Laboratories that study how robots learn to handle objects need a compact six-axis research arm for the bench, with a two-finger gripper and a wrist camera. It comes as one unit with its mains supply. Two people carry it from bench to bench, and it should be ready after bolting down and plugging in. It picks up flat-sided and round objects.

Students work beside it. No cable may hang where it can snag, an emergency stop must be on the unit, and neither arm nor workpiece may drop when power fails. The room is dry and indoors.

The maker builds robot joints, machines metal and assembles by hand. Only simple moulds and casting patterns are available, with no die-casting dies.

| Need | Target or limit |
|---|---|
| Yearly volume | 200 |
| Payload, held in the gripper | 3 kg |
| Reach, shoulder axis to tool-roll axis | 580 mm |
| Full load at full reach | at most a fifth of each cycle, arm near upright otherwise |
| Speed of every joint | at least 150°/s |
| Turn of base and wrist joints | at least 300° each way |
| Repeatability | ±0.1 mm |
| Gripper opening | at least 90 mm |
| Grip force at each finger | at least 70 N |
| Base on the bench | at most 600 × 400 mm |
| Whole unit | at most 32 kg |
| Unbolted, empty, at rest | does not tip in any pose |
| Tool face | ISO 9409-1-50-4-M6 |
| Camera to be carried | 42 × 42 × 23 mm, two M3 threads 20 mm apart, USB |
| Bench | four M6 threads on 120 × 155 mm, 15 mm deep |
| Mains | 100–240 V |

## Design

**What the shoulder must carry**

The worst pose is the arm level with the wrist bent so that the workpiece stands farthest out. It then lies 0.247 + 0.2195 + √(0.1155² + 0.24²) = 0.733 m from the shoulder axis, so 3 kg asks 3 × 9.81 × 0.733 = 22 N m. Estimated link masses give 3.5 kg m of own weight, or 34 N m. The shoulder must hold 56 N m, and the elbow about 30 N m by the same sum. The wrist joints stay near 12 N m or below.

A drive that gives 56 N m continuously would be heavy, and the brief asks for this load only a fifth of the time. I therefore size the shoulder for 26 N m rated and 60 N m peak, and let brakes do the long holding.

**Two joint sizes**

One size for all six joints would simplify stock. But a large joint weighs at least 0.4 kg more than a small one, by estimate. In the four outer joints that adds 0.4 × 9.81 × (0.247 + 0.467 + 0.467 + 0.582) = 7 N m, which takes the shoulder past its peak. Small joints throughout fail too, since their peak is 32 N m. So base and shoulder are large, with an 80 mm housing bore, and the other four are small, with 70 mm.

Both sizes have the same layout from the output inward: crossed-roller bearing, 99:1 cycloidal reducer, frameless motor between two ball bearings, brake, encoder and drive board. Everything is hollow.

| | Large | Small |
|---|---|---|
| Rated / peak torque | 26 / 60 N m | 15 / 32 N m |
| Motor torque at joint peak, reducer at 70 % | 60 / (99 × 0.7) = 0.87 N m | 0.46 N m |
| Motor's own peak | 1.3 N m | 0.84 N m |
| Joint speed | 180°/s | 300°/s |
| Back-EMF at that speed | 311 rad/s × 0.06 = 18.7 V | 518 × 0.038 = 19.7 V |
| Brake at the output | 0.8 × 99 = 79 N m | 0.45 × 99 = 45 N m |
| Reducer's emergency limit | 130 N m | 75 N m |

Both windings leave voltage in hand on a 24 V rail. Each brake holds its load. Friction in the reducer adds to the brake, so the outputs may see up to 79 / 0.7 = 113 and 45 / 0.7 = 64 N m before a brake slips, which is below the reducers' limits. Brakes of 1 and 0.62 N m would let this rise to 141 and 88 N m, and a broken reducer drops the arm. That an emergency stop stays below the limit, in both sizes, is to be tested. So is how far the arm runs on: without friction only 79 − 56 = 23 N m are left to stop a loaded arm that sinks at full reach, and at 180°/s the workpiece alone brings 0.5 × 3 × 0.733² × 3.14² = 7.9 J, which takes 7.9 / 23 = 0.34 rad or 20°.

**Links that pass beside each other**

With all links in one plane, the forearm would strike the upper arm as the elbow folds. I set the upper arm 121.5 mm beside the base axis and bring the forearm back over it. Shoulder to elbow is 247 mm, elbow to first wrist 219.5 mm, and the last wrist offset 115.5 mm, which makes 582 mm.

Each joint sits in a T-shaped housing: a barrel for the actuator and a branch to the next link. Milling these from solid would turn most of the block into chips. They are sand-cast in A356 and bored, with walls of 3.5 mm that narrow to 2.7 mm at the cap. The elbow bend is cast too.

The links between are 6061 tubes, Ø64 with a 55 mm bore. Across the row of screw holes the section modulus is about 9.8 cm³, so 56 N m gives 5.7 MPa. Stiffness and the seams set this size, not strength.

**Seams without flanges**

Bolted flanges would stand out from the arm and catch sleeves. Instead a spigot enters each neck and eight radial M3 countersunk screws hold it, under a rubber band. A radial dowel fixes the angle. At the 113 N m at which the shoulder's brake slips, the most loaded screw in the Ø64 seam takes 4 × 113 / (8 × 0.064) = 880 N in shear. A class 8.8 M3 bears about 1.9 kN.

**Cables inside**

An outside hose would snag, and slip rings would add length and contacts to every joint. Since turns are limited, the harness runs through the hollow shafts and twists. A thin tube that turns with the output keeps it off the fast rotor, leaving 18 mm of bore in the large joints and 13 mm in the small. Rubber grips at each drive board take twist and pull before they reach a plug. Only a thin lead for power and bus and the camera's USB cable pass the last joint.

**A gripper that closes flat and wraps**

Jaws on a linear slide would close parallel but could not wrap a round object. I use a linkage in which springs and stops keep the pads parallel until something presses on the inner links. Then the finger folds round it. The pads open to 105 mm.

A Ø22 coreless motor drives both cranks through five spur stages, 1185:1 in all. At its current limit the cranks get 9.7 N m. The force is lowest near closed, where each finger's lever is 57 mm: 9.7 / (2 × 0.057) = 85 N a pad. With friction of 0.5 the two pads hold 85 N against the 29 N weight of 3 kg.

A worm would lock by itself but waste much of the motor's torque. I add a small 8 mN m brake instead. The fingers can turn it back with 9.7 / 1185 × 0.92⁵ = 5.4 mN m.

The gears are case-hardened 16MnCr5, the finger links 7075, and the cranks and their shafts 42CrMo4.

**A base heavy enough to stand**

With the arm out sideways, its 3.5 kg m over 27.5 kg puts the centre of mass about 130 mm from the middle. The feet stand at 164 mm. An aluminium plate of the same size would save 8 kg and move the centre to 180 mm, so the unit would tip. The plate is therefore 9.53 mm steel, 515 × 350 mm and about 12 kg, with a handle at each end.

With 3 kg held far out the centre moves to about 187 mm, so work requires bolting. Four M6 × 30 screws pass through pedestal flange, plate and 3 mm spacers, 12 mm into the bench. At 113 N m a pair on the 120 mm spacing takes about 113 / (2 × 0.12) = 470 N each.

The cast pedestal houses base board, computer, sockets and stop button. A sheet-metal box on the plate holds the 600 W supply and its fan. Its cable to the pedestal lies under a printed PA12 cover, which two M3 screws hold on the plate and which comes off before the plug is drawn.

**Tool end**

The flange carries the ISO pattern, a small board and an M8 socket. The camera sits in a printed PA12 housing, 78.5 mm off the roll axis and clear of the gripper. At this volume a mould for that one shape isn't needed. Caps and collars, used in numbers, are moulded in ABS.

**Assembly and service**

Each actuator is built and run on the bench, slid into its housing from the rear and screwed from the front. The arm then grows upward from the pedestal. The harness is threaded before each seam closes, and each band, slipped on beside its seam beforehand, goes over the screws last. Three screws free a cap and give access to plugs and drive board. The computer comes out on a hatch under the plate, for which the unit must be unbolted and tipped up. Changing an actuator means opening its seam.

**Check against the brief**

- Payload 3 kg: not shown, as holding takes 56 of 60 N m at the shoulder and about 30 of 32 N m at the elbow by estimated masses. These must be worked out from the model, and the links lightened if they come out higher. Only 4 and 2 N m remain for acceleration, so the controller starts the loaded arm gently at full reach.
- Reach: met, 582 mm.
- Duty: missed if the motor does all the holding, else to be tested. A fifth of the time at 56 N m leaves the shoulder a root-mean-square allowance of 8 N m for the rest. An arm standing within 8° of upright keeps it, but the swings between the two poses use it up. So the controller sets the brake and rests the motor whenever the loaded arm pauses: with half of that fifth on the brake, √((26² − 0.1 × 56²) / 0.8) = 21 N m are allowed. Steady swings take 56 / √2 = 40 N m and may then fill a fifth of the cycle, as √((0.2 × 40² + 0.6 × 8²) / 0.8) = 21 N m. Work that never pauses at full reach still misses the duty: it needs a shoulder rated for √(26² + 0.1 × 56²) = 31 N m, unless the buyer, still to be asked, can accept pauses.
- Joint speed: met, 180°/s at the slowest.
- Turn: met, 360° each way at base and wrists, but the first wrist joint can swing past the forearm only with the tool turned away from it. The tool roll needs the second wrist joint turned aside, as the camera housing reaches 102 mm out and the first wrist's housing begins at 115.5 − 38.5 = 77 mm. The harness's twisting life is to be tested.
- Repeatability: missed by estimate. The encoders sit on the rotors and don't see reducer backlash. An estimated 3 arcmin is 0.5 mm at full reach, and gravity doesn't take it up at the base joint. A second encoder on each output must correct this; room for it has to be found, and the result tested.
- Gripper opening and force: met, 105 mm and 85 N at the motor's current limit. Its continuous torque gives only 6.9 / (2 × 0.057) = 60 N, so the brake holds the grip once the fingers have closed. Flat-sided objects suit the pads; the folded fingers' hold on round ones has yet to be worked out.
- Base: met, 515 × 350 mm.
- Mass: met by estimate, 27.5 kg.
- Standing unbolted: met by estimate when empty, with roughly 30 mm to spare.
- Tool face, camera, bench and mains: met, with four M6 on a 50 mm circle, a 42.6 mm square recess with M3 screws 20 mm apart, and bench screws 12 of 15 mm deep. The supply takes 100–240 V, and at 100 V arm and computer draw (360 + 25) / 100 = 3.9 A plus losses, under the 6.3 A fuse.
- Ready after bolting down and plugging in: not shown. The encoders keep their turn count on a coin cell, whose life must be calculated.
- Emergency stop on the unit: met, on the pedestal.
- Cables: met on the unit itself. One 8.5 mm supply cable runs outside from the box to the pedestal, 20 mm over the plate, where it could be caught, so the cover on the plate encloses it from gland to plug. The mains lead and any network cable still need clips along the bench.
- Power failure: met at rest, arm and grip are held by brakes. A loaded arm that sinks at full speed isn't: the 20° above lower the workpiece by 0.34 × 0.733 = 0.25 m. The controller must limit that speed, or a stronger reducer allow a larger brake. How far a moving arm then runs on is to be tested. The joint brakes have no hand release, so a person can't push the dead arm away. Each needs one that works without power, for one joint at a time and only while held, with a warning to support the arm first, as it sinks once a brake is open; its form has to be worked out.
- Elbow: it is allowed 150°, but from about 130° some links meet each other or the plate. The controller therefore checks each path against the outlines of the links, of the plate and of all that stands on it, and refuses such poses. A hand can be caught elsewhere too, as the wrist passes the forearm with only 113 − 2 × 38 = 37 mm between them, so the drives back off when a motor draws more current than pose and load explain. Whether they do so before a hand is injured is to be tested.
- Volume of 200: the processes suit it; not costed.

**Open points**

The model that follows still lacks the brakes' hand release and the output encoders.

- Release waits for both.
- It also waits for the controller's software and its tests: the guard for elbow and hands, the limit on the speed at which a loaded arm sinks, and the pauses on the brake, as the duty is missed without them.

design.py (build123d, millimetres) builds the pieces and their assembly, and ends with product, the parts list, where each made piece names the folder of its shop programs. Part 1 of 5:

FILE: design.py
"""Six-axis research arm, 580 mm reach and 3 kg payload, with gripper and wrist camera, on a carrying plate with its supply."""

from functools import cache
from math import acos, atan2, cos, degrees, hypot, pi, radians, sin, sqrt, tan
from types import SimpleNamespace

from build123d import *


# ---- Axes
SHOULDER_H = 171.5  # J2 over the plate
ARM_OFFSET = 121.5  # upper arm beside J1
UPPER_ARM = 247
FOREARM = 219.5
WRIST_1 = 113  # along J4 to J5
WRIST_2 = 115.5  # along J5 to J6
RATIO = 99

# ---- Shop standards
PITCH = {2: 0.4, 2.5: 0.45, 3: 0.5, 4: 0.7, 5: 0.8, 6: 1, 8: 1.25}  # ISO metric coarse
CLEAR = {2: 2.4, 2.5: 2.9, 3: 3.4, 4: 4.5, 5: 5.5, 6: 6.6}  # ISO 273 medium
CAP_HEAD = {2: (3.8, 1.5), 2.5: (4.5, 2), 3: (5.5, 2.5), 4: (7, 3), 5: (8.5, 4), 6: (10, 5)}  # ISO 4762: head, key
HEAD_BORE = {2: 4.3, 2.5: 5, 3: 6, 4: 7.5, 5: 10, 6: 11}
SUNK_HEAD = 2.24  # ISO 10642 head, in diameters
LEAD_IN, PIN_LEAD_IN = 0.5, 0.3
SLIP = 0.04  # off the shaft of a pilot or a running fit
PRESS = 0.03
LIGHT_PRESS = 0.01  # under a ball bearing
BOND = 0.04  # off the shaft, for retaining compound
DOWEL_D, DOWEL_L = 3, 8
PIN_POSITION = 0.04  # the zone in which the bushes of a jig hold the holes for a pair of small dowels
BOARD_T = 1.6

# ---- Carrying plate and handles
PAD_D, PAD_H = 20, 3  # rubber feet
PLATE_L, PLATE_W = 515, 350
PLATE_T = 9.53
PLATE_X = 105.5  # its middle, from J1
NOTCH, NOTCH_Y, PLATE_R = 30, 116.5, 10
WINDOW, HATCH, HATCH_PITCH = (98, 122), (120, 130), (108, 96)  # under the pedestal: the computer comes out on the hatch, and fuse, cell and board behind it
BENCH_SPACER, BENCH_SCREW_L = (17, 6.4, PAD_H), 30  # DIN 7349, as high as the feet, on an M6 screw
HANDLE_L, HANDLE_W, HANDLE_H = 146, 20, 40
HANDLE_X, HANDLE_PITCH, HANDLE_SEAT = 237, 122, 16
HANDLE_FLAT, HANDLE_END_H, GRIP_L, GRIP_H, GRIP_R = 86, 20, 98, 29, 12

# ---- Pedestal and foot
PED_W, PED_H, PED_CHAMFER, PED_R = 136, 82, 4, 3
PED_DRAFT = 1  # degrees
PED_WALL, PED_ROOF, ROOF_THREAD = 4, 10, 5
FLANGE_W, FLANGE_T, FLANGE_R = 170, 6, 5
FLANGE_PITCH = (155, 120)  # of four screws into the plate; the four beside them go through the plate into the bench
PED_PINS = [(80, 0), (-80, 0), (0, 80), (0, -80)]  # the first two take dowels
SPOT = 0.5  # depth of a spot face
PLATE_TOP = BENCH_SCREW_L - (FLANGE_T - SPOT)  # heights count from the bench screws' tips, 12 mm down in the bench
PLATE_Z = PLATE_TOP - PLATE_T
BENCH_Z = PLATE_Z - PAD_H
FOOT_D, FOOT_RIM, FOOT_H, FOOT_TOP_D = 91, 1.5, 10, 82
FOOT_PILOT, FOOT_PILOT_H, FOOT_BORE, FOOT_CIRCLE = 40, 4, 30, 56
BASE_RING_D = 86
STACK_Y, STACK_DROP, BASE_BOARD, BASE_HOLES = -25, 30, (96, 68), (49, 58)  # the base board hangs from the roof
BASE_SOCKETS = {"supply": (37, 16), "stop": (-38.5, 27.5), "remote": (38, 27.5), "resistor": (-22, 19), "computer": (-39, 6), "signals": (-38, 16)}
COMPUTER_HOLES, COMPUTER_HOLE_D, COMPUTER_LIFT = (49, 58), 2.75, 30  # Raspberry Pi format, for M2.5; it stands on the hatch, face down
CHIP, CHIP_AT, GAP_PAD = (16, 16, 2.4), (-3, -4), (2, 1.4)  # the computer's processor, and its pad free and squeezed, give or take 0.3
HEAT_W, HEAT_PITCH = 25, 15  # the block that leads its heat to hatch and plate
RESISTOR, RESISTOR_LUGS, RESISTOR_AT = (29, 50, 15), (21.4, 39.7), (-44.5, -18)  # braking resistor under the pedestal's roof
PORT_H = 24  # sockets over the plate
PORTS = {"power": (90, -44, PORT_H), "network": (90, -12, PORT_H), "remote": (90, -12, 54), "stop": (90, 40, 46)}  # wall's bearing, place along it, height
PORT_D, PORT_HOLE, PORT_SEAT, PORT_PITCH, PORT_NUT, SOCKET_DEEP = 16, 16.5, 24, 1.5, (19, 2.8), 10  # M12 panel sockets, IEC 61076-2, with their M16 nuts
STOP_PITCH, STOP_RING, STOP_DEEP = 1, (20, 4), 28  # 16 mm stop button, IEC 60947-5-5

# ---- Supply box
BOX_X, BOX_L, BOX_W, BOX_R = 211, 180, 150, 5
SHEET, LID_T, TRIM_T, TRIM_W = 1.52, 2.28, 3.04, 14
RETURN, BACK_W, BACK_SCREWS, CLINCH_HOLE = 24, 160, (146, 60), 4.2  # back panel
BOX_POSTS, LID_POST_L = (BOX_L - 16, BOX_W - 16), 92  # the posts go on the lid's studs with 0.5 N m, and stand on the plate, which takes their screws' 2 N m
GASKET_W, GASKET_T = 3.5, (3, 2)  # foam between wall and upper trim, free and squeezed
BRACKET_W, BRACKET_LEG, BRACKET_HOLE, BRACKET_PITCH = 20, 16, 8.5, 90  # welded into the wall, and screwed to the plate
STUD_D, STUD_L, STUD_FOOT = 4, 8, (5.5, 0.8)  # welded under the lid
VENT_L, VENT_W, CELL_PITCH, CELL_AF = 140, 120, 8.8, 6.8
EYE_R, EYE_SLOT, EYE_WEB = 21, 3.5, 2.5  # the round slot in the middle of the grille
PSU, PSU_HOLES, PSU_LIFT = (127, 76, 35), (115.6, 64.8), 12
FAN_W, FAN_T, FAN_HOLES, FAN_LIFT = 120, 25, 105, 55
INLET, INLET_DEEP, INLET_AT, EARTH_AT = (47.5, 27.5), 24, (-16, -18), (17, -28)  # IEC 60320 C14 module, snap-in
LOUVRES, LOUVRE = [(28 + 7 * k, -14) for k in range(6)], (40, 4)  # air outlet
GLAND_D, GLAND_X, GLAND_NUT, SUPPLY_CABLE = 16, -54.5, (22, 5), 8.5  # in the back panel
WALL_EARTH, LID_EARTH, FLOOR_EARTH = (35, 60), (79, 0), (42, 46)  # welded earth studs: y and z on the far wall, x and y under the lid; the screw through floor and plate
EARTH_STUD_L, EARTH_FAN = 16, {"lid": 0, "supply": -33, "wall": -66, "floor": -99}  # the back panel's stud, and how the tags under its second nut are turned
TAG_T, TAG_L, LOCK_WASHER, EARTH_NUT = 0.8, 14, (7.6, 4.1, 0.9), (7, 3.2)
CABLE_COVER_X, CABLE_COVER_Y, CABLE_COVER_STEP = (35, 165.5), (94, 137), (135, 100)  # over the supply cable, from the power plug to the gland
CABLE_COVER_H, CABLE_COVER_WALL, CABLE_COVER_R, CABLE_COVER_SEAT, CABLE_COVER_SCREWS = 34, 2.5, 20, 5, [(72, 108), (128, 108)]

# ---- Seams: a neck with countersunk radial screws, under a rubber band
NECK_L, SOCKET_L, BAND_T, SEAM_SCREWS, SEAM_SINK = 8, 14, 2, 8, 0.15
BAND_STRETCH = 0.8  # a band's bore is so much smaller than its neck
NARROW = SimpleNamespace(branch=76, neck=71, spigot=64, way=56)
WIDE = SimpleNamespace(branch=86, neck=80, spigot=73, way=65)
RUN_GAP = 0.5  # between a housing and its output adapter
MARK_D, MARK_DEEP, MARK_BACK = 1.5, 0.3, 2  # zero marks, in pairs across the seams
SEAM_PIN_OUT, SEAM_SLOT_L = 3, 6  # a radial dowel in each spigot runs into a slot in the neck
TUBE_BORE, GROOVE_D = 55, 63
COLLAR_H, COLLAR_RIM, COLLAR_PLAY = 2.6, 1, 0.3
UPPER_SPLIT, FOREARM_SPLIT = 45, 0  # how the half collars are turned
BEND_R, BEND_END, BEND_BORE = 50.5, 52.5, 60

# ---- Joints. The housing's front face is z = 0, the output points to +z and the branch to +x; depths run to the rear.
TAPER, BLEND_R = 0.8, 2  # the barrel narrows by TAPER a side toward its cap
CAP_SLANT, CAP_DISH = 9, 0.8  # the cap's face rises toward the branch, in degrees
LIP_T, CAP_WALL = 4, 2.4
HUB_DEPTH, PILOT_L, BEARING_W, SEAL_W, STACK_L, SHIELD_T, TOP_POST = 2.5, 1.5, 7, 4, 14, 5, 9
ECCENTRIC, DRIVE_PINS, SEAL_WALL, CARRIER_LIP = 0.2, 8, 4, 1.8
TUBE_SEAT, TUBE_WALL, TUBE_LIP, TUBE_FLOAT = 5, 1, 1, 0.3  # the cable tube floats in its seat, and leans to wherever its guide stands
TUBE_CORD, TUBE_GROOVE = 1.5, (1.2, 2)  # the O-ring that centres and turns it, and the depth and width of its groove
GUIDE_WALL, GUIDE_FLANGE, GUIDE_FLOOR, GUIDE_H, GUIDE_THROAT = 1.2, 2, 1, 3.2, 13  # heights from the drive board's underside
LEAD_SLOT, LEAD_ANGLE, HARNESS_NOTCH, NOTCH_DEEP, NOTCH_LANE = 5, 120, 18, 10, 6.5  # the harness passes so far from the notch's root
GRIP_SLOT, GRIP_PRESS, GRIP_RIM, GRIP_PITCH = 2.4, 0.4, 1.2, 4.2  # rubber grips pinch each strand of the harness in a slot of its own
GRIP_WAYS = {"red": (2.7, 92, 140), "black": (2.7, 188, 140), "grey": (2.9, 265, 204), "blue": (2.7, 0, 350)}  # in the tube's grip: radius and bearing of a strand, and where it then heads


def joint_size(**given):
    """One size of joint, with the depths of its stack."""
    s = SimpleNamespace(**given)
    s.length = s.face + s.tail - s.cap
    s.bolt_r, s.post_r = s.bore / 2 - 4.5, s.bore / 2 - 3.5
    s.gear = LIP_T + s.ring_w  # the pin ring begins
    s.case = s.gear + s.gear_w  # the motor case begins
    s.front = s.case + SEAL_W  # front bearing
    s.stack = s.front + BEARING_W + 1 + s.overhang
    s.rear = s.stack + STACK_L + s.overhang - 1  # rear bearing
    s.shield = s.rear + BEARING_W + 3  # back of the end shield
    s.board = s.shield + s.post
    s.encoder = s.board - 6.5
    s.pins_d, s.seal_d = s.bore - 15, s.shaft + 2 * SEAL_WALL
    s.nose, s.nose_seal = s.shaft - 1, s.gear - CARRIER_LIP  # the shaft's nose, and the seat of its seal in the carrier
    s.flats = s.shaft - 1.9  # across the brake's seat
    s.tube, s.shaft_bore = s.shaft - 5, s.shaft - 4
    s.waist = s.stator + 4.6
    s.cap_boss = s.board + BOARD_T + TOP_POST - s.length  # inside the cap's rim
    s.cap_seat = s.cap_boss + 1.8
    return s


SMALL = joint_size(name="Small", body=77, face=59.5, tail=50.5, cap=10, crown=10, shoulder=44, flange=1, dish=45, seam=NARROW, bore=70, hub=50, pilot=28, out_r=20, out_m=3, ring_w=11, gear_w=12,
                   stator=50, air=35, rotor_bore=26, overhang=4, shaft=20, bearing=32, brake=52, brake_l=14.5, brake_circle=42, post=20, rated=15, peak=32, speed=300)
LARGE = joint_size(name="Large", body=87, face=62, tail=60, cap=12, crown=13, shoulder=48.5, flange=2.5, dish=45, seam=WIDE, bore=80, hub=60, pilot=34, out_r=24, out_m=4, ring_w=13, gear_w=14,
                   stator=60, air=43, rotor_bore=33, overhang=4.5, shaft=25, bearing=37, brake=60, brake_l=17, brake_circle=50, post=25, rated=26, peak=60, speed=180)
LONG_FLANGE = SMALL.flange + WRIST_2 - WRIST_1  # J5's adapter makes up the longer wrist

# ---- Tool flange and camera, in J6's frame with +x up
TOOL_D, TOOL_FACE, TOOL_FLAT, TOOL_FLAT_END = 75, 39, 32.5, 27.5
SKIRT_D, TOOL_RING, SKIRT_SLIP = 69, (9, 12.5), 0.1
TOOL_ROOM, TOOL_LEDGE, TOOL_BORE, TOOL_SCREW_R, TOOL_BOARD_R = 42, 25.5, 27, 27, 17.3
ISO_CIRCLE, ISO_PILOT, ISO_PILOT_L, ISO_PIN, ISO_THREAD_L = 50, 31.5, 6.2, 6, 8.7  # ISO 9409-1-50-4-M6
ISO_PIN_HOLE, ISO_PIN_DEEP = 6.01, 8.5  # 6 H7: each tool brings its own dowel
IO_Z, IO_D = 20.5, 8  # M8 socket, IEC 61076-2-104
TOOL_SOCKETS = {"arm": (-7, 0), "hand": (2, -8), "tool": (0, -14)}
WRIST_LEAD, LOOP_R, LOOP_Z = 2.6, 18.6, (12, 16.5)  # the thin lead through the last joint, and the loop in which it lies in the flange
TIE, TIE_HEAD, TIE_SLOT, TIE_WEB = (2.5, 1), (4.7, 5, 3.6), (3.2, 1.4), 3  # the cable tie that holds it on the tool board
KEY_W, KEY_DEPTH, CAMERA_LEAD_Z = 6.5, 5, 6.2  # notch for the camera's lead
CAMERA, CAMERA_T, CAMERA_H, CAMERA_HOLES = 42, 23, 78.5, 20
HOOD_W, HOOD_T, HOOD_R, HOOD_EDGE, HOOD_WALL, STEM_T, STEM_STEP = 47, 27, 8, 0.8, 4, 11, 41
HOOD_PLAY, LEAD_CHANNEL, PLUG_ROOM = 0.2, 3.6, (14.5, 18)  # the end of the plug's room keeps it in its socket
USB_PLUG, USB_SHELL, USB_Z = (14, 15, 6), (5, 12.2, 1.8), 3.2  # USB 3 Micro-B plug with a short grip, over the camera's back
MOUNT_D, MOUNT_T, LUG_T, LUG_W, LUG_H = 68, 7, 4, 8, 8.3

# ---- Gripper: x runs from the back of its boss toward the tips, the pivots lie along z
BOSS_L, BOSS_W, BOSS_H, BOSS_SCREW = 8.6, 42, 44, (4.5, 18)
CASE_L, CASE_W, CASE_H, COVER_T, CASE_R = 58.4, 80, 54, 4, 7
CASE_BACK, CASE_FRONT = (24, 13), (12, 55.5)  # half width of the flat, x of the corner
COVER_SCREWS = [(x, y) for x in (18, 51) for y in (34, -34)]
COVER_HOLES = [(x, k * y) for x, y in ((13.5, 16), (55, 12)) for k in (1, -1)]
COVER_EDGE, COVER_SEAT = 0.6, 2.6
BUMP, BUMP_X, PLUG_NOTCH = (11, 20, 2), 43.5, (13, 25, 3)
DECK, BAY_WALL, PILLAR_X, PILLAR_W, LINK_PLAY = 16, 1.6, 35.5, 6, 0.2
CASE_SCREWS = [(14.5, 27), (14.5, -27), (52.5, 0)]
COVER_PINS, COVER_PIN_IN = [(13.6, 32.6), (13.6, -32.6)], 3  # dowels under the lower cover, which carries the pinion's end
HAND_BOARD_SCREWS, HAND_BOARD_LIFT, HAND_BOARD_THREAD = [(28, 24), (28, -24)], 1.5, 5.2
WELL_Y, WELL_W, WELL_X, WELL_H = -11, 4, (10.4, 17.5), 6  # way of the gripper's lead
LEAD_BUSH = (4.6, 2.5, 5)  # squeezed in that way, it grips the lead
HAND_LEAD, HAND_SOCKET, MOTOR_SOCKET, LEAD_NOTCH = (15.5, WELL_Y), (19, -16.5), (45, 2.6), (20, 28)  # on the hand board
MOTOR_D, MOTOR_L, MOTOR_PILOT, MOTOR_CIRCLE, MOTOR_SHAFT, MOTOR_TABS = 22, 26, 7, 14, 1.5, (7.5, 30, 0.4)
TAB_ROOM, TAB_ROOM_X = (17, 14, 2.7), 35.5  # under the upper cover
BRAKE_D, BRAKE_L, BRAKE_PILOT, BRAKE_CIRCLE, BRAKE_TEETH = 14, 14, 4.5, 10, 25  # the grip's brake meets the first wheel so many teeth from the motor
BRAKE_LEAD, BRAKE_LEAD_D, BRAKE_SOCKET = (13, 11), 4, (19, 18)


def stage(module, pinion, wheel, width, shift, backlash, bearing):
    """A pair of spur gears. The pinion's teeth are shifted out and the wheel's in; it stands at that bearing from the wheel."""
    return SimpleNamespace(**locals())


# The gear train from the motor to the drive sector, 1185:1
STAGES = [stage(0.3, 10, 52, 1.8, 0.4, 0.02, 325), stage(0.4, 12, 48, 1.8, 0.3, 0.02, 75), stage(0.4, 12, 48, 1.8, 0.3, 0.02, 115), stage(0.5, 12, 52, 4, 0.3, 0.03, 267), stage(0.8, 14, 46, 6.4, 0, 0.06, 225)]
MODULE, SECTOR_TEETH, PINION_TEETH, GEAR_W = STAGES[-1].module, STAGES[-1].wheel, STAGES[-1].pinion, STAGES[-1].width
AXLE_D, GEAR_HUB, GEAR_PRESS, PINION_SEAT, GEAR_FLOOR = 2, 3.5, 0.02, 7, 2.5
AXLE_PLAY = 0.03  # in the idling pinions, whose bores are too small to grind and move under 0.005 in hardening
GEAR_PLATE_T, GEAR_PLATE_R, GEAR_PLATE_SCREWS = 1.9, 3.5, [(39, 0), (25.5, 20), (4.8, 3.8)]
AXLE_PLATE_T, AXLE_PLATE_R, AXLE_PLATE_SCREWS, AXLE_PLATE_PINS = 1.21, 3, [(15.5, 19.5), (7.8, -9)], [(20, 18.2), (12, -13.5)]  # a bridge over the last wheel
AXLE_COLLAR, AXLE_SHORT = (3.2, 0.3), 0.1  # the short axles stand on a collar, and end so far inside the two plates
CRANK_SHAFT, CRANK_JOURNAL, CRANK_HEX, BUSH_WALL, BUSH_L = 8, 6, 7, 1, 10
PINION_PLAY = 0.06  # off the pinion's journals, as its turned bushes close when they are pressed in
ENCODER_MAGNET = (4, 2)  # on the end of the driven crank's shaft, under the finger encoder
HEX_PLAY, HEX_PLACE = 0.03, 0.01  # off the shaft's milled flats, in the broached hexagons, and how closely each flat is held
ROOT = (48, 8)  # the inner link's pivot
CRANK_AT = (37.4, MODULE * SECTOR_TEETH / 2)
FINGER_L, INNER_A, OPEN_ANGLE = 57, 30, 30  # the angle is from the y axis
CRANK_L, OUTER_L = FINGER_L * sin(radians(30)), FINGER_L * cos(radians(30))
FINGER_W, TONGUE_W, OUTER_W, CRANK_W = 26, 13.6, 16, 8
LINK_R, OUTER_R, CRANK_R, CRANK_HUB, HEEL, PIN_D, PIN_HEAD = 4, 4.5, 3.25, 6.5, (7.5, 12), 3, (5.5, 1)
WRAP, STOP_PIN_D, STOP_PIN_R = 35, 2, 7  # so far the heel opens, until a lug on the outer link meets a dowel in the crank
TOE = 0.5  # degrees by which the pads lean in, so that they lie flat once the pins' play is taken up
PIN_WASHER = (7, 3.2, 0.5)
CRANK_SPRING = SimpleNamespace(wire=0.8, coils=5.25, preload=55)  # close-wound; it holds the heel on its stop against the finger's weight in any pose
KNUCKLE_SPRING = SimpleNamespace(wire=0.7, coils=6, preload=45)  # softer, as the knuckle folds until the links meet the case
SPRING_R, SPRING_LEG, SPRING_SLOT, COIL_ROOM, SAW_R, FORK_W = 2.6, 9, 5.5, 3.4, 12.5, 9.6
CARRIER_TOP, CARRIER_W = 4.5, 17.5  # from the fingertip's pivot
TIP_L, TIP_END, TIP_WALL, TIP_BASE, TIP_SCREW = 35, 4, 3.5, 3, (13.5, 5.5)
PAD_L, PAD_PLATE_T, PAD_T, PAD_SCREWS, PAD_SCREW_X = 20, 3, 1.4, 12, 2
PAD_PIN_D, PAD_PIN_L, PAD_PIN_X = 2, 6, -4.5  # two dowels beside the pad's screws
CLOSING = degrees(acos((PAD_PLATE_T + PAD_T + (CARRIER_TOP + TIP_L) * sin(radians(TOE)) - ROOT[1]) / FINGER_L)) - OPEN_ANGLE

UP = (Align.CENTER, Align.CENTER, Align.MIN)
DOWN = (Align.CENTER, Align.CENTER, Align.MAX)


# ---- Patterns, sketches and cutters that many pieces share
def polar(r, angle, about=(0, 0)):
    return (about[0] + r * cos(radians(angle)), about[1] + r * sin(radians(angle)))


def ring(r, count, start=0):
    return [polar(r, start + 360 * k / count) for k in range(count)]


def grid(size, about=(0, 0)):
    return [(about[0] + a * size[0] / 2, about[1] + b * size[1] / 2) for a, b in ((1, 1), (-1, 1), (-1, -1), (1, -1))]


def on(points, z, flip=False):
    """Places at height z that look up, or down if flipped."""
    return [Location((x, y, z), (180 * flip, 0, 0)) for x, y in points]


def radial(r, z, angles):
    """Places on a cylinder that look outward."""
    return [Rot(0, 0, a) * Pos(r, 0, z) * Rot(0, 90, 0) for a in angles]


def seam_places(seam, z, sink=SEAM_SINK):
    return radial(seam.neck / 2 - sink, z, [360 * (k + 0.5) / SEAM_SCREWS for k in range(SEAM_SCREWS)])


def contour(outside, inside=()):
    """The closed half section of a turned piece. Corners are (diameter, z) or (diameter, z, chamfer), both lists from the +z end."""
    corners = [*outside, *reversed(inside or [(0, outside[0][1]), (0, outside[-1][1])])]
    points = []
    for k, (d, z, *edge) in enumerate(corners):
        here = Vector(d / 2, z)
        near = [Vector(c[0] / 2, c[1]) for c in (corners[k - 1], corners[(k + 1) % len(corners)])]
        points += [here + (p - here).normalized() * edge[0] for p in near] if edge else [here]
    return [(p.X, p.Y) for p in points]


def section(outside, inside=()):
    with BuildSketch(Plane.XZ) as sketch:
        with BuildLine():
            Polyline(contour(outside, inside), close=True)
        make_face()
    return sketch.sketch


def sleeve(outer, inner, z0, z1, edge=0):
    """Section of a plain ring, with its outer edges broken."""
    edge = (edge,) if edge else ()
    return section([(outer, z1, *edge), (outer, z0, *edge)], [(inner, z1), (inner, z0)])


def outline(corners):
    """A polygon whose corners (x, y, radius) are rounded."""
    with BuildSketch() as sketch:
        with BuildLine():
            Polyline([c[:2] for c in corners], close=True)
        make_face()
        for x, y, r in [c for c in corners if len(c) > 2]:
            fillet(sketch.vertices().sort_by_distance((x, y, 0))[0], r)
    return sketch.sketch


def both_sides(half):
    return [*half, *[(x, -y, *r) for x, y, *r in reversed(half)]]


def prism(sketch, z0, z1, mode=Mode.ADD):
    """Extrudes a sketch between two heights, in the part that is being built."""
    for face in sketch.faces():
        extrude(Pos(0, 0, z0) * face, z1 - z0, dir=(0, 0, 1), mode=mode)


def cut(cutter, places):
    with Locations(places):
        add(cutter, mode=Mode.SUBTRACT)


def point_of(d):
    return d / 2 / tan(radians(70))  # a 140 degree drill


@cache
def drilled(d, depth):
    with BuildPart() as hole:
        revolve(section([(d, 1), (d, -depth)], [(0, 1), (0, -depth - point_of(d))]), Axis.Z)
    return hole.part


@cache
def reamed(d, depth):
    """A pin's hole, with its lead-in."""
    with BuildPart() as hole:
        mouth = d + 2 * PIN_LEAD_IN
        revolve(section([(mouth, 0), (d, -PIN_LEAD_IN), (d, -depth)], [(0, 0), (0, -depth - point_of(d))]), Axis.Z)
    return hole.part


@cache
def bush_seat(d, depth):
    with BuildPart() as seat:
        revolve(section([(d + 2 * PIN_LEAD_IN, 0), (d, -PIN_LEAD_IN), (d, -depth)]), Axis.Z)
    return seat.part


@cache
def tapped(m, depth):
    """A blind thread: the tap drill goes three pitches deeper."""
    core, deep = m - PITCH[m], depth + 3 * PITCH[m]
    with BuildPart() as hole:
        revolve(section([(m, 1), (m, -depth), (core, -depth), (core, -deep)], [(0, 1), (0, -deep - point_of(core))]), Axis.Z)
    return hole.part


@cache
def counterbored(m, seat, depth):
    with BuildPart() as hole:
        revolve(section([(HEAD_BORE[m], 3), (HEAD_BORE[m], -seat), (CLEAR[m], -seat), (CLEAR[m], -depth)]), Axis.Z)
    return hole.part


@cache
def countersunk(m, depth):
    head = SUNK_HEAD * m
    with BuildPart() as hole:
        revolve(section([(head + 0.6, 0.3), (CLEAR[m], (CLEAR[m] - head) / 2), (CLEAR[m], -depth)]), Axis.Z)
    return hole.part


def tip_d(stage, side):
    """Over the teeth of a stage's pinion (side 1) or wheel (side -1)."""
    return stage.module * ((stage.pinion if side > 0 else stage.wheel) + 2 + 2 * side * stage.shift)


def gear_teeth(stage, side):
    """Involute teeth of 20 degrees, the first on +x."""
    teeth, tip = stage.pinion if side > 0 else stage.wheel, tip_d(stage, side) / 2
    pitch_r, thick = stage.module * teeth / 2, stage.module * (pi / 2 + 2 * side * stage.shift * tan(radians(20))) - stage.backlash
    base, root = pitch_r * cos(radians(20)), tip - 2.25 * stage.module
    involute = lambda r: tan(acos(base / r)) - acos(base / r)
    half = lambda r: degrees(thick / (2 * pitch_r) + involute(pitch_r) - involute(max(r, base)))
    low = max(base, root)
    with BuildSketch() as sketch:
        with BuildLine():
            for a in [360 * k / teeth for k in range(teeth)]:
                for side in (-1, 1):
                    ThreePointArc([polar(r, a + side * half(r)) for r in (low, tip - stage.module, tip)])
                    if low > root:
                        Line(polar(root, a + side * half(low)), polar(low, a + side * half(low)))
                ThreePointArc([polar(tip, a + side * half(tip)) for side in (-1, 0, 1)])
                ThreePointArc([polar(root, b) for b in (a + half(low), a + 180 / teeth, a + 360 / teeth - half(low))])
        make_face()
    return sketch.sketch


# ---- Standard parts
@cache
def cap_screw(m, length):
    head, key = CAP_HEAD[m]
    with BuildPart() as screw:
        revolve(section([(head, m, m / 10), (head, 0), (m, 0), (m, -length, m / 8)]), Axis.Z)
        with BuildSketch(Plane.XY.offset(m)):
            RegularPolygon(key / 2, 6, major_radius=False)
        extrude(amount=-0.55 * m, mode=Mode.SUBTRACT)
    return screw.part


@cache
def sunk_screw(m, length):
    head = SUNK_HEAD * m
    with BuildPart() as screw:
        revolve(section([(head, 0), (m, (m - head) / 2), (m, -length, m / 10)]), Axis.Z)
        with BuildSketch():
            RegularPolygon(m / 3, 6, major_radius=False)
        extrude(amount=-0.45 * m, mode=Mode.SUBTRACT)
    return screw.part


@cache
def button_screw(m, length):
    with BuildPart() as screw:
        revolve(section([(0.8 * m, 0.55 * m), (1.55 * m, 0.35 * m), (1.9 * m, 0.08 * m), (1.9 * m, 0), (m, 0), (m, -length, m / 8)]), Axis.Z)
        with BuildSketch(Plane.XY.offset(0.55 * m)):
            RegularPolygon(0.3 * m, 6, major_radius=False)
        extrude(amount=-0.35 * m, mode=Mode.SUBTRACT)
    return screw.part


@cache
def set_screw(m, length):
    with BuildPart() as screw:
        revolve(section([(m, 0, m / 10), (m, -length, m / 6)]), Axis.Z)
        with BuildSketch():
            RegularPolygon(m / 4, 6, major_radius=False)
        extrude(amount=-length / 2, mode=Mode.SUBTRACT)
    return screw.part


@cache
def round_part(outer, inner, length, edge=0):
    """A dowel, washer, bush, magnet or foot, standing on z = 0."""
    with BuildPart() as part:
        revolve(sleeve(outer, inner, 0, length, edge), Axis.Z)
    return part.part


@cache
def standoff(m, length, stud=0, socket=8):
    """Hexagon standoff on z = 0, with a stud below or tapped at both ends. With socket = length it is a nut."""
    with BuildPart() as post:
        with BuildSketch():
            RegularPolygon(CAP_HEAD[m][0] / 2, 6, major_radius=False)
        extrude(amount=length)
        with Locations((0, 0, length)):
            Cylinder(m / 2, socket, align=DOWN, mode=Mode.SUBTRACT)
        if stud:
            revolve(section([(m, 0), (m, -stud, m / 8)]), Axis.Z)
        else:
            Cylinder(m / 2, socket, align=UP, mode=Mode.SUBTRACT)
    return post.part


# ---- Housings, tubes and covers
def branch_plane(s):
    """On the end face of a housing's neck, looking out of it."""
    return Plane((s.shoulder + NECK_L, 0, -s.face), x_dir=(0, 0, -1), z_dir=(1, 0, 0))


def socket_profile(seam):
    """The bore of a neck, from its end face at z = 0."""
    return [(seam.spigot + 2 * LEAD_IN, 0), (seam.spigot, -LEAD_IN), (seam.spigot, -SOCKET_L)]


@cache
def socket_cutter(seam_is_wide):
    """All that is cut from a plain branch to make its neck."""
    seam = WIDE if seam_is_wide else NARROW
    with BuildPart() as cutter:
        revolve(section(socket_profile(seam)), Axis.Z)
        revolve(section([(seam.branch + 4, 0), (seam.branch + 4, -NECK_L)], [(seam.neck - 0.6, 0), (seam.neck, -0.3), (seam.neck, -NECK_L)]), Axis.Z)
    return cutter.part


def seam_slot(seam, angle=0):
    """Takes the spigot's dowel, seen along the neck."""
    with BuildSketch() as slot:
        with Locations(polar(seam.neck / 2, angle)):
            Rectangle(12, DOWEL_D + PRESS, rotation=angle)
    return slot.sketch


def cut_seam_slot(seam, neck, angle=0):
    extrude(neck * seam_slot(seam, angle), SEAM_SLOT_L, dir=-neck.z_dir, mode=Mode.SUBTRACT)


def seam_pin(seam, z, angle=0):
    """Where a spigot's dowel stands."""
    return radial(seam.spigot / 2, z, [angle])


def tee(s, seam, stock=0):
    """The outside of a housing: a barrel and a branch, blended. Stock lengthens its three ends."""
    with BuildPart() as body:
        end = s.body - 2 * TAPER
        revolve(Rot(0, 0, 180) * section([(s.body, stock), (s.body, -s.face - 14), (end, -s.length), *[(end, -s.length - stock)] * (stock > 0)]), Axis.Z)
        with BuildSketch(branch_plane(s).offset(stock)):
            Circle(seam.branch / 2)
        extrude(amount=-(s.shoulder + NECK_L + stock))
        fillet([e for e in body.edges() if e.geom_type not in (GeomType.CIRCLE, GeomType.LINE)], BLEND_R)
    return body.part


def housing_bore(s):
    return [(s.hub + 2, 0), (s.hub + 1, -LEAD_IN), (s.hub + 1, -LIP_T), (s.bore, -LIP_T), (s.bore, LEAD_IN - s.length), (s.bore + 2 * LEAD_IN, -s.length)]


def flange_screws(s):
    return ring(s.bolt_r, 8, 22.5)


def flange_dowel(s):
    return [polar(s.bolt_r, 180)]


def zero_marks(s, seam):
    """On the barrel for its own joint, and on the branch for the joint that carries it. The camera covers the upper one of the tool's pair."""
    return radial(s.body / 2, -3, [180, 0] if s is SMALL else [180]) + [branch_plane(s).location * p for p in radial(seam.branch / 2, -NECK_L - MARK_BACK, [0, 180] if s is SMALL else [180])]


def housing(s, seam):
    neck = branch_plane(s)
    with BuildPart() as part:
        add(tee(s, seam))
        chamfer(part.edges().filter_by(GeomType.CIRCLE).sort_by(Axis.Z)[-1], 1)
        revolve(section(housing_bore(s)), Axis.Z, mode=Mode.SUBTRACT)
        with BuildSketch(neck):
            Circle(seam.way / 2)
        extrude(amount=-(s.shoulder + NECK_L), mode=Mode.SUBTRACT)
        cut(socket_cutter(seam is WIDE), neck.location)
        cut_seam_slot(seam, neck)
        cut(countersunk(3, 4), [neck.location * p for p in seam_places(seam, -NECK_L / 2)])
        cut(countersunk(3, LIP_T + 1), on(flange_screws(s), 0))
        cut(drilled(DOWEL_D + PRESS, LIP_T), on(flange_dowel(s), 0))
        cut(drilled(MARK_D, MARK_DEEP), zero_marks(s, seam))
    return part.part


def make_base_housing():
    return housing(LARGE, WIDE)


def make_shoulder_housing():
    return housing(LARGE, NARROW)


def make_small_housing():
    return housing(SMALL, NARROW)


BEND_NECK = BEND_END + NECK_L
BEND_ENDS = [Plane((-BEND_NECK, 0, 0), x_dir=(0, 0, 1), z_dir=(-1, 0, 0)), Plane((0, 0, BEND_NECK), x_dir=(-1, 0, 0), z_dir=(0, 0, 1))]
BEND_SLOTS = [180, 0]
BEND_MARKS = [end.location * p for end in BEND_ENDS for p in radial(NARROW.branch / 2, -NECK_L - MARK_BACK, [0])]


def bent_bar(d, beyond=0):
    """A round bar along the elbow's centre line, whose two legs meet at the origin."""
    with BuildPart() as bar:
        with BuildSketch(BEND_ENDS[0].offset(BEND_R - BEND_NECK)):
            Circle(d / 2)
        revolve(axis=Axis((-BEND_R, 0, BEND_R), (0, -1, 0)), revolution_arc=90)
        for end in BEND_ENDS:
            with BuildSketch(end.offset(beyond)):
                Circle(d / 2)
            extrude(amount=BEND_R - BEND_NECK - beyond)
    return bar.part


def make_elbow_bend():
    with BuildPart() as bend:
        add(bent_bar(NARROW.branch))
        add(bent_bar(BEND_BORE, 1), mode=Mode.SUBTRACT)
        cut(socket_cutter(False), [end.location for end in BEND_ENDS])
        for end, angle in zip(BEND_ENDS, BEND_SLOTS):
            cut_seam_slot(NARROW, end, angle)
        cut(countersunk(3, 4), [end.location * p for end in BEND_ENDS for p in seam_places(NARROW, -NECK_L / 2)])
        cut(drilled(MARK_D, MARK_DEEP), BEND_MARKS)
    return bend.part


UPPER_TUBE_L = UPPER_ARM - LARGE.shoulder - SMALL.shoulder + 2 * (SOCKET_L - NECK_L)
FOREARM_TUBE_L = FOREARM - BEND_END - SMALL.shoulder + 2 * (SOCKET_L - NECK_L)
UPPER_TWIST, FOREARM_TWIST = 0, 180  # between a tube's two dowels
GROOVE = (SOCKET_L, SOCKET_L + COLLAR_H + COLLAR_PLAY)  # from the tube's end


def tube_profile(length):
    d = NARROW.spigot - SLIP
    return [(d, length, LEAD_IN), (d, 0, LEAD_IN)], [(TUBE_BORE, length, LEAD_IN), (TUBE_BORE, 0, LEAD_IN)]


def tube_screws(length):
    return [p for z in (SOCKET_L - NECK_L / 2, length - SOCKET_L + NECK_L / 2) for p in seam_places(NARROW, z, (NARROW.neck - NARROW.spigot) / 2)]


def tube_pins(length, twist):
    return seam_pin(NARROW, SOCKET_L - NECK_L / 2) + seam_pin(NARROW, length - SOCKET_L + NECK_L / 2, twist)


def tube(length, twist):
    with BuildPart() as part:
        revolve(section(*tube_profile(length)), Axis.Z)
        for z0, z1 in (GROOVE, (length - GROOVE[1], length - GROOVE[0])):
            revolve(sleeve(NARROW.neck, GROOVE_D, z0, z1), Axis.Z, mode=Mode.SUBTRACT)
        cut(drilled(3, 6), tube_screws(length))
        cut(drilled(DOWEL_D - 0.02, 6), tube_pins(length, twist))
    return part.part


def make_upper_tube():
    return tube(UPPER_TUBE_L, UPPER_TWIST)


def make_forearm_tube():
    return tube(FOREARM_TUBE_L, FOREARM_TWIST)


def make_collar():
    """Half a ring, bonded into the tube's groove."""
    rim, bore = NARROW.neck + 2 * BAND_T, GROOVE_D + COLLAR_PLAY
    with BuildPart() as half:
        revolve(section([(NARROW.spigot + 1, COLLAR_H), (rim, COLLAR_RIM), (rim, 0)], [(bore - 0.1, COLLAR_H), (bore, 0)]), Axis.Z)
        split(bisect_by=Plane.YZ.offset(COLLAR_PLAY / 2))
    return half.part


def band(seam):
    with BuildPart() as part:
        revolve(sleeve(seam.neck + 2 * BAND_T, seam.neck - BAND_STRETCH, -NECK_L + 0.1, -0.1, 0.4), Axis.Z)
    return part.part


def make_narrow_band():
    return band(NARROW)


def make_wide_band():
    return band(WIDE)


def posts(s):
    return ring(s.post_r, 3, 60)


def cap_face(s, rise=1, wall=0):
    """The slanted plane of a cap's face; a rise under 1 gives one between the rim and the face."""
    return Plane(Pos(0, 0, (s.cap - wall) * rise) * Rot(0, -CAP_SLANT * rise, 0))


def cap_dome(s, wall=0):
    """The outside of a cap, rim on z = 0; with a wall, the room inside it."""
    rim, crown = s.body / 2 - TAPER - wall, s.crown - wall
    with BuildPart() as dome:
        for rise, inset in ((0, 0), (0.3, 0.06), (0.56, 0.19), (0.77, 0.39), (0.92, 0.66), (1, 1)):
            with BuildSketch(cap_face(s, rise, wall)):
                Circle(rim - crown * inset)
        loft()
    return dome.part


def cap_room(s):
    """The hollow of a cap, between its three screw bosses; the wall follows the dish."""
    with BuildPart() as room:
        add(cap_dome(s, CAP_WALL))
        with Locations(cap_face(s, wall=CAP_WALL).offset(-CAP_DISH)):
            Cone(s.dish / 2, s.dish / 2 + 3, 2 * CAP_DISH, align=UP, mode=Mode.SUBTRACT)
        with Locations(on(posts(s), s.cap_boss)):
            Cone(4.6, 5, s.cap + 6, align=UP, mode=Mode.SUBTRACT)
    return room.part


def cap_recesses(s):
    """The dish in a cap's face, and its screw holes."""
    with BuildPart() as recesses:
        with Locations(cap_face(s).offset(-CAP_DISH)):
            Cone(s.dish / 2 - 0.3, s.dish / 2 + 0.3, 2 * CAP_DISH, align=UP)
        with Locations(on(posts(s), s.cap_seat)):
            Cone(2.95, 3.2, s.cap + 4, align=UP)
            Cylinder(CLEAR[3] / 2, s.cap_seat - s.cap_boss, align=DOWN)
    return recesses.part


def cap(s):
    with BuildPart() as part:
        add(cap_dome(s))
        add(cap_room(s), mode=Mode.SUBTRACT)
        add(cap_recesses(s), mode=Mode.SUBTRACT)
    return part.part


def make_small_cap():
    return cap(SMALL)


def make_large_cap():
    return cap(LARGE)


# ---- The actuator's made pieces
def output_screws(s):
    return ring(s.out_r, 8)


def output_dowel(s):
    return [polar(s.out_r, 22.5)]


def adapter_top(flange):
    return RUN_GAP + flange + NECK_L


def adapter_seat(s):
    """Where the heads of the output screws bear."""
    return s.out_m + 1.5 - HUB_DEPTH


def adapter_profile(s, flange, for_tool=False):
    top, spigot, rim, back = adapter_top(flange), s.seam.spigot - (SKIRT_SLIP if for_tool else SLIP), s.seam.neck + 2 * BAND_T - 0.5, -HUB_DEPTH - PILOT_L
    outside = [(spigot, top, LEAD_IN), (spigot, top - NECK_L), (rim, top - NECK_L, 0.2), (rim, RUN_GAP, 0.2), (s.hub, RUN_GAP), (s.hub, -HUB_DEPTH, 0.3),
               (s.pilot - SLIP, -HUB_DEPTH), (s.pilot - SLIP, back, LEAD_IN)]
    seat, way, d = back + TUBE_SEAT, s.tube - 2 * TUBE_WALL, s.tube + TUBE_FLOAT  # the cable tube's end bears on a lip
    return outside, [(s.pilot, top, 1), (s.pilot, seat + TUBE_LIP), (way, seat + TUBE_LIP, LEAD_IN), (way, seat), (d, seat), (d, back, LEAD_IN)]


TUBE_RING_Z = TUBE_SEAT / 2 - HUB_DEPTH - PILOT_L


def tube_groove(s):
    """The O-ring's groove in an adapter: its diameter, and its two flanks."""
    return s.tube + 2 * TUBE_GROOVE[0], TUBE_RING_Z - TUBE_GROOVE[1] / 2, TUBE_RING_Z + TUBE_GROOVE[1] / 2


def adapter_threads(s, flange):
    return seam_places(s.seam, adapter_top(flange) - NECK_L / 2, (s.seam.neck - s.seam.spigot) / 2)


def adapter_pin(s, flange):
    """The last housing's cap points away from the wrist, so the long adapter's dowel stands opposite."""
    return seam_pin(s.seam, adapter_top(flange) - NECK_L / 2, 180 * (flange == LONG_FLANGE))


TOOL_SCREWS = ring(TOOL_SCREW_R, 4, 67.5)
TOOL_DOWEL = [polar(TOOL_SCREW_R, 202.5)]


def adapter(s, flange, for_tool=False):
    top, (groove, *flanks) = adapter_top(flange), tube_groove(s)
    with BuildPart() as part:
        revolve(section(*adapter_profile(s, flange, for_tool)), Axis.Z)
        revolve(sleeve(groove, 0, *flanks), Axis.Z, mode=Mode.SUBTRACT)
        cut(counterbored(s.out_m, top - adapter_seat(s), top + HUB_DEPTH + 1), on(output_screws(s), top))
        cut(drilled(DOWEL_D + PRESS, top + HUB_DEPTH + 1), on(output_dowel(s), top))
        if for_tool:
            cut(tapped(3, 6), on(TOOL_SCREWS, top))
            cut(drilled(DOWEL_D - 0.02, 5), on(TOOL_DOWEL, top))
            with Locations((s.bore / 2, 0, top - KEY_DEPTH)):
                Box(s.bore, KEY_W, NECK_L, align=UP, mode=Mode.SUBTRACT)
        else:
            cut(tapped(3, 6), adapter_threads(s, flange))
            cut(drilled(DOWEL_D - 0.02, DOWEL_L - SEAM_PIN_OUT + 1), adapter_pin(s, flange))
    return part.part


def make_large_adapter():
    return adapter(LARGE, LARGE.flange)


def make_small_adapter():
    return adapter(SMALL, SMALL.flange)


def make_long_adapter():
    return adapter(SMALL, LONG_FLANGE)


def make_tool_hub():
    return adapter(SMALL, SMALL.flange, for_tool=True)


def make_tube_ring(s):
    with BuildPart() as part:
        Torus((s.tube + TUBE_CORD) / 2, TUBE_CORD / 2)
    return part.part


def cable_tube_profile(s):
    top, end, way = TUBE_SEAT - HUB_DEPTH - PILOT_L, TUBE_FLOAT - s.board - GUIDE_FLOOR, s.tube - 2 * TUBE_WALL
    return [(s.tube, top, LEAD_IN), (s.tube, end, 0.3)], [(way, top, 0.2), (way, end, 0.3)]


def cable_tube(s):
    with BuildPart() as part:
        revolve(section(*cable_tube_profile(s)), Axis.Z)
    return part.part


def make_small_cable_tube():
    return cable_tube(SMALL)


def make_large_cable_tube():
    return cable_tube(LARGE)


def tube_guide_profile(s):
    """A bush in the drive board: it carries the cable tube's tail, and in its throat, which stands still, the harness's grip."""
    face, floor, end, d = GUIDE_FLANGE - s.board, -s.board - GUIDE_FLOOR, -s.board - GUIDE_H, s.tube + 2 * GUIDE_WALL + 0.1
    outside = [(s.shaft, face, 0.2), (s.shaft, -s.board), (d, -s.board), (d, end, 0.3)]
    return outside, [(s.tube + 0.15, face, 0.3), (s.tube + 0.15, floor), (GUIDE_THROAT, floor), (GUIDE_THROAT, end, LEAD_IN)]


def tube_guide(s):
    with BuildPart() as part:
        revolve(section(*tube_guide_profile(s)), Axis.Z)
    return part.part


def make_small_tube_guide():
    return tube_guide(SMALL)

def make_large_tube_guide():
    return tube_guide(LARGE)


def tube_grip_slots():
    with BuildSketch() as slots:
        for r, bearing, heading in GRIP_WAYS.values():
            SlotCenterPoint(polar(GUIDE_THROAT / 2, heading, polar(r, bearing)), polar(r, bearing), GRIP_SLOT)
    return slots.sketch


def make_tube_grip():
    """A headed bung for the guide's throat. It takes the harness's twist and pull, ahead of the plugs."""
    stem, head = GUIDE_THROAT + GRIP_PRESS, GUIDE_THROAT + 2 * GRIP_RIM
    with BuildPart() as grip:
        revolve(section([(head, GRIP_RIM, 0.3), (head, 0), (stem, 0), (stem, GUIDE_FLOOR + 0.2 - GUIDE_H, LEAD_IN)]), Axis.Z)
        prism(tube_grip_slots(), -GUIDE_H, GRIP_RIM, Mode.SUBTRACT)
    return grip.part


NOTCH_LANES = {colour: GRIP_PITCH * (1.5 - k) for k, colour in enumerate(GRIP_WAYS)}
NOTCH_GRIP_L = NOTCH_LANE + 1.5


def notch_grip_outline(beyond):
    """From the notch's root along +x, and so much larger than the notch."""
    with BuildSketch() as sketch:
        add(outline(both_sides([(-beyond, HARNESS_NOTCH / 2 + beyond, 2 + beyond), (NOTCH_GRIP_L, HARNESS_NOTCH / 2 + beyond)])))
        for y in NOTCH_LANES.values():
            SlotCenterPoint((NOTCH_GRIP_L, y), (NOTCH_GRIP_L / 2, y), GRIP_SLOT, mode=Mode.SUBTRACT)
    return sketch.sketch


def make_notch_grip():
    """A comb whose groove takes the edge of a board's notch. It holds the other end of each length of harness."""
    with BuildPart() as grip:
        prism(notch_grip_outline(GRIP_PRESS / 2), 0, BOARD_T)
        for z in (-GRIP_RIM, BOARD_T):
            prism(notch_grip_outline(GRIP_RIM), z, z + GRIP_RIM)
    return grip.part


def case_screws(s):
    return ring(s.bolt_r, 6, 30)


def case_waist(s):
    return (-s.shield + SHIELD_T + 9, -s.case - 6)


def motor_case_profile(s):
    d, nose, back, web = s.bore - 0.2, PILOT_L - s.case, SHIELD_T - s.shield, s.bearing - 5
    outside = [(s.pins_d - SLIP, nose, LEAD_IN), (s.pins_d - SLIP, -s.case), (d, -s.case, LEAD_IN), (d, back, LEAD_IN)]
    inside = [(s.seal_d, nose, LEAD_IN), (s.seal_d, nose - SEAL_W), (web, nose - SEAL_W), (web, -s.front), (s.bearing, -s.front), (s.bearing, -s.front - BEARING_W, LEAD_IN),
              (s.stator - 2, -s.front - BEARING_W), (s.stator - 2, -s.stack), (s.stator + 0.05, -s.stack), (s.stator + 0.05, back, LEAD_IN)]
    return outside, inside


def motor_case(s):
    back = SHIELD_T - s.shield
    with BuildPart() as part:
        revolve(section(*motor_case_profile(s)), Axis.Z)
        revolve(sleeve(s.bore, s.waist, *case_waist(s)), Axis.Z, mode=Mode.SUBTRACT)
        cut(counterbored(3, case_waist(s)[1] - back, -s.case - back + 1), on(case_screws(s), back, flip=True))
        cut(drilled(3, 10), on(posts(s), back, flip=True))
    return part.part


def make_small_motor_case():
    return motor_case(SMALL)


def make_large_motor_case():
    return motor_case(LARGE)


def brake_screws(s):
    return ring(s.brake_circle / 2, 3, 60)


def end_shield_profile(s):
    nose, face, spigot, floor = -s.rear, SHIELD_T - s.shield, s.stator + 0.05 - SLIP, -s.rear - BEARING_W - 1
    outside = [(s.bearing + 4, nose, 0.3), (s.bearing + 4, face + 2.5), (spigot, face + 2.5, LEAD_IN), (spigot, face), (s.bore - 0.2, face, 0.3), (s.bore - 0.2, -s.shield, LEAD_IN)]
    return outside, [(s.bearing, nose, LEAD_IN), (s.bearing, floor), (s.bearing - 6, floor), (s.bearing - 6, -s.shield, 0.3)]


def lead_slot(s):
    """Lets the motor's leads out past the brake."""
    with BuildSketch() as slot:
        SlotCenterPoint(polar(s.bore / 2, LEAD_ANGLE), polar(s.bearing / 2 + 3 + LEAD_SLOT / 2, LEAD_ANGLE), LEAD_SLOT)
    return slot.sketch


def end_shield(s):
    with BuildPart() as part:
        revolve(section(*end_shield_profile(s)), Axis.Z)
        cut(drilled(CLEAR[3], SHIELD_T + 1), on(posts(s), -s.shield, flip=True))
        cut(drilled(2.5, SHIELD_T + 3), on(brake_screws(s), -s.shield, flip=True))
        prism(lead_slot(s), -s.shield, -s.rear, Mode.SUBTRACT)
    return part.part


def make_small_end_shield():
    return end_shield(SMALL)


def make_large_end_shield():
    return end_shield(LARGE)


def rotor_shaft_profile(s):
    """Seats from the front: nose seal, eccentric, seal and bearing, magnet ring, bearing, brake disc, encoder ring."""
    land, cam, journal, magnets, collar, encoder = s.nose - BOND, s.nose + PRESS, s.shaft + LIGHT_PRESS, s.rotor_bore - 0.03, s.shaft + 3, s.shaft - 2 - BOND
    nose, step, front, rotor, end = SEAL_W + 0.5 - s.nose_seal, PILOT_L - s.case + 0.3, -s.front - BEARING_W, 2 - s.stack, -s.encoder - 4
    outside = [(land, nose, LEAD_IN), (land, -s.gear), (cam, -s.gear), (cam, step), (journal, step, 0.25), (journal, front), (collar, front), (collar, front - 1), (s.rotor_bore + 2, front - 1),
               (s.rotor_bore + 2, rotor), (magnets, rotor), (magnets, rotor - STACK_L - 4, LEAD_IN), (collar, rotor - STACK_L - 4), (collar, -s.rear), (journal, -s.rear), (journal, -s.shield, 0.25),
               (land, -s.shield), (land, -s.encoder, 0.2), (encoder, -s.encoder), (encoder, end, 0.3)]
    return outside, [(s.shaft_bore, nose, 0.3), (s.shaft_bore, end, 0.3)]


def beside_flats(s, play=0):
    with BuildSketch() as sketch:
        with Locations([(0, k * (s.flats + play + 2) / 2) for k in (1, -1)]):
            Rectangle(s.shaft / 2, 2)
    return sketch.sketch


def rotor_shaft(s):
    with BuildPart() as part:
        revolve(section(*rotor_shaft_profile(s)), Axis.Z)
        prism(beside_flats(s), -s.encoder, -s.shield, Mode.SUBTRACT)
    return part.part


def make_small_rotor_shaft():
    return rotor_shaft(SMALL)


def make_large_rotor_shaft():
    return rotor_shaft(LARGE)


def drive_board_outline(s):
    """Seen from the cap; the notch lets the harness in from the branch."""
    with BuildSketch() as sketch:
        Circle(s.bore / 2 - 0.6)
        Circle(s.tube / 2 + GUIDE_WALL, mode=Mode.SUBTRACT)
        with Locations((s.bore / 2, 0)):
            RectangleRounded(2 * NOTCH_DEEP, HARNESS_NOTCH, 2, mode=Mode.SUBTRACT)
        with Locations(polar(s.bore / 2, -LEAD_ANGLE)):
            RectangleRounded(2 * NOTCH_DEEP, 2 * LEAD_SLOT, 2, rotation=-LEAD_ANGLE, mode=Mode.SUBTRACT)
    return sketch.sketch


def notch_root(s):
    return s.bore / 2 - NOTCH_DEEP


def drive_sockets(s):
    """For each lead: where it rises past the drive board, where it then heads, and how far it runs to its socket's mouth."""
    rim, centre = notch_root(s) + NOTCH_LANE, s.shaft / 2 - 3
    return {"branch power": ((rim, GRIP_PITCH), 150, 19), "branch bus": ((rim, NOTCH_LANES["grey"]), 176, 12.5), "tube power": ((0, 0), 140, centre + 9.5), "tube bus": ((0, 0), 215, centre + 6),
            "motor": (polar(rim, -LEAD_ANGLE), 27, 19), "brake": (polar(rim, -LEAD_ANGLE - 5.5), 120, 6), "thermistor": (polar(rim, 5.5 - LEAD_ANGLE), -4, 12)}


def reader_r(s):
    return s.shaft / 2 + 3.5


def board(shape, holes, d):
    with BuildPart() as part:
        extrude(shape, BOARD_T, dir=(0, 0, 1))
        cut(drilled(d, BOARD_T + 1), on(holes, BOARD_T))
    return part.part


def make_small_drive_board():
    return board(drive_board_outline(SMALL), posts(SMALL), 3.2)


def make_wrist_drive_board():
    """The last joint's: in place of the two sockets that pass the harness on, it has one fused socket for the thin wrist lead."""
    return board(drive_board_outline(SMALL), posts(SMALL), 3.2)


def make_large_drive_board():
    return board(drive_board_outline(LARGE), posts(LARGE), 3.2)


# ---- The actuator's bought units
def drive_pins(s):
    return ring((s.pins_d + s.shaft + 6) / 4, DRIVE_PINS, 22.5)


def disc_width(s):
    return (s.gear_w - PILOT_L - 0.9) / 2


def make_output_bearing(s):
    """Outer ring of the reducer's crossed-roller bearing, with the flange threads."""
    with BuildPart() as part:
        d, race, middle = s.bore - SLIP, s.hub + 0.6, -LIP_T - s.ring_w / 2
        revolve(section([(d, -LIP_T, LEAD_IN), (d, -s.gear)], [(race, -LIP_T), (race, middle + 1.6), (race + 3.2, middle), (race, middle - 1.6), (race, -s.gear)]), Axis.Z)
        cut(drilled(3, 8), on(flange_screws(s), -LIP_T))
        cut(drilled(DOWEL_D - 0.02, 4), on(flange_dowel(s), -LIP_T))
    return part.part


def make_carrier(s):
    """The output flange, with the pins that the discs drive. Its bore lets an anvil through to the eccentric. The crossed rollers are drawn as a ridge on it."""
    with BuildPart() as part:
        middle, floor, seal, way = -LIP_T - s.ring_w / 2, -HUB_DEPTH - PILOT_L - 0.3, s.nose + 2 * SEAL_WALL, s.shaft + 4.5
        outside = [(s.hub, -HUB_DEPTH, 0.3), (s.hub, middle + 1.7), (s.hub + 3.4, middle), (s.hub, middle - 1.7), (s.hub, 0.3 - s.gear)]
        revolve(section(outside, [(s.pilot, -HUB_DEPTH, LEAD_IN), (s.pilot, floor), (seal, floor, 0.3), (seal, -s.nose_seal), (way, -s.nose_seal), (way, 0.3 - s.gear)]), Axis.Z)
        with Locations(on(drive_pins(s), 0.3 - s.gear)):
            Cylinder(2.5, s.gear_w - PILOT_L, align=DOWN)
        cut(drilled(s.out_m, 2.5 * s.out_m), on(output_screws(s), -HUB_DEPTH))
        cut(drilled(DOWEL_D - 0.02, 4), on(output_dowel(s), -HUB_DEPTH))
    return part.part


def make_pin_ring(s):
    with BuildPart() as part:
        revolve(section([(s.bore - SLIP, -s.gear), (s.bore - SLIP, -s.case, 0.3)], [(s.pins_d, -s.gear), (s.pins_d, -s.case, LEAD_IN)]), Axis.Z)
        cut(drilled(3, 8), on(case_screws(s), -s.case, flip=True))
    return part.part


def make_cycloid_disc(s):
    """Its 99 lobes are left undrawn."""
    with BuildPart() as part:
        revolve(sleeve(s.pins_d - 2 * ECCENTRIC - 0.1, s.shaft + 6 + 4 * ECCENTRIC + 0.1, -disc_width(s), 0), Axis.Z)
        cut(drilled(5 + 2 * ECCENTRIC, s.gear_w), on(drive_pins(s), 0))
    return part.part


def make_eccentric(s):
    """The input sleeve with its two roller-bearing eccentrics, half a turn apart."""
    with BuildPart() as part:
        revolve(section([(s.shaft + 3, -s.gear), (s.shaft + 3, PILOT_L - s.case + 0.3)], [(s.nose, -s.gear), (s.nose, PILOT_L - s.case + 0.3, LEAD_IN)]), Axis.Z)
        for k, side in enumerate((1, -1)):
            with BuildSketch(Plane.XY.offset(-s.gear - 0.3 - k * (disc_width(s) + 0.3))):
                with Locations((side * ECCENTRIC, 0)):
                    Circle(s.shaft / 2 + 3)
                Circle(s.shaft / 2 + 1, mode=Mode.SUBTRACT)
            extrude(amount=-disc_width(s))
    return part.part


def make_stator(s):
    with BuildPart() as part:
        revolve(sleeve(s.stator, s.air, -s.stack - STACK_L, -s.stack, LEAD_IN), Axis.Z)
        with Locations((0, 0, -s.stack)), PolarLocations(s.air / 2, 18):
            Box(2.4, 1.2, STACK_L, align=DOWN, mode=Mode.SUBTRACT)  # slot mouths
    return part.part


def make_end_winding(s):
    with BuildPart() as part:
        revolve(section([(s.stator - 3.6, s.overhang, 1.2), (s.stator - 3.6, 0)], [(s.air + 2.6, s.overhang, 1.2), (s.air + 2.6, 0)]), Axis.Z)
    return part.part


def make_magnet_ring(s):
    with BuildPart() as part:
        top, d = 2 - s.stack, s.air - 1.2
        revolve(section([(d, top), (d, top - STACK_L - 4)], [(s.rotor_bore, top, LEAD_IN), (s.rotor_bore, top - STACK_L - 4)]), Axis.Z)
    return part.part


def ball_row(d, play=0):
    """The balls are drawn as a ridge of the outer race that runs in the inner race's groove."""
    z0, z1, floor = BEARING_W / 2 - 0.7 - play, BEARING_W / 2 + 0.7 + play, d - 1.4 + 10 * play
    return [(d, BEARING_W), (d, z1), (floor, z1), (floor, z0), (d, z0), (d, 0)]


def make_inner_race(s):
    with BuildPart() as part:
        revolve(section(ball_row(s.shaft + 3.8, 0.04), [(s.shaft, BEARING_W, 0.3), (s.shaft, 0, 0.3)]), Axis.Z)
    return part.part


def make_outer_race(s):
    with BuildPart() as part:
        revolve(section([(s.bearing, BEARING_W, 0.3), (s.bearing, 0, 0.3)], ball_row(s.shaft + 4.4)), Axis.Z)
    return part.part


def make_shaft_seal(d):
    """Its rubber rim is larger than the bore, and its lip smaller than the shaft."""
    with BuildPart() as part:
        bore = d + 2 * SEAL_WALL
        revolve(section([(bore + 0.2, SEAL_W), (bore + 0.2, 0, LEAD_IN)], [(bore - 2, SEAL_W), (bore - 2, 1), (d + 2.6, 1), (d + 1.6, 3), (d - 0.3, 2.6), (d + 1, 0)]), Axis.Z)
    return part.part


def make_brake(s):
    """Coil body, armature and pressure plate; the disc runs in the slot between them."""
    with BuildPart() as part:
        top, slot, bore = -s.shield, s.brake_circle - 4, s.shaft + 3.6
        revolve(section([(s.brake, top), (s.brake, top - s.brake_l, LEAD_IN)], [(bore, top), (bore, top - 1.5), (slot, top - 1.5), (slot, top - 3.4), (bore, top - 3.4), (bore, top - s.brake_l)]), Axis.Z)
        cut(counterbored(2.5, s.brake_l - 6, s.brake_l + 1), on(brake_screws(s), top - s.brake_l, flip=True))
    return part.part
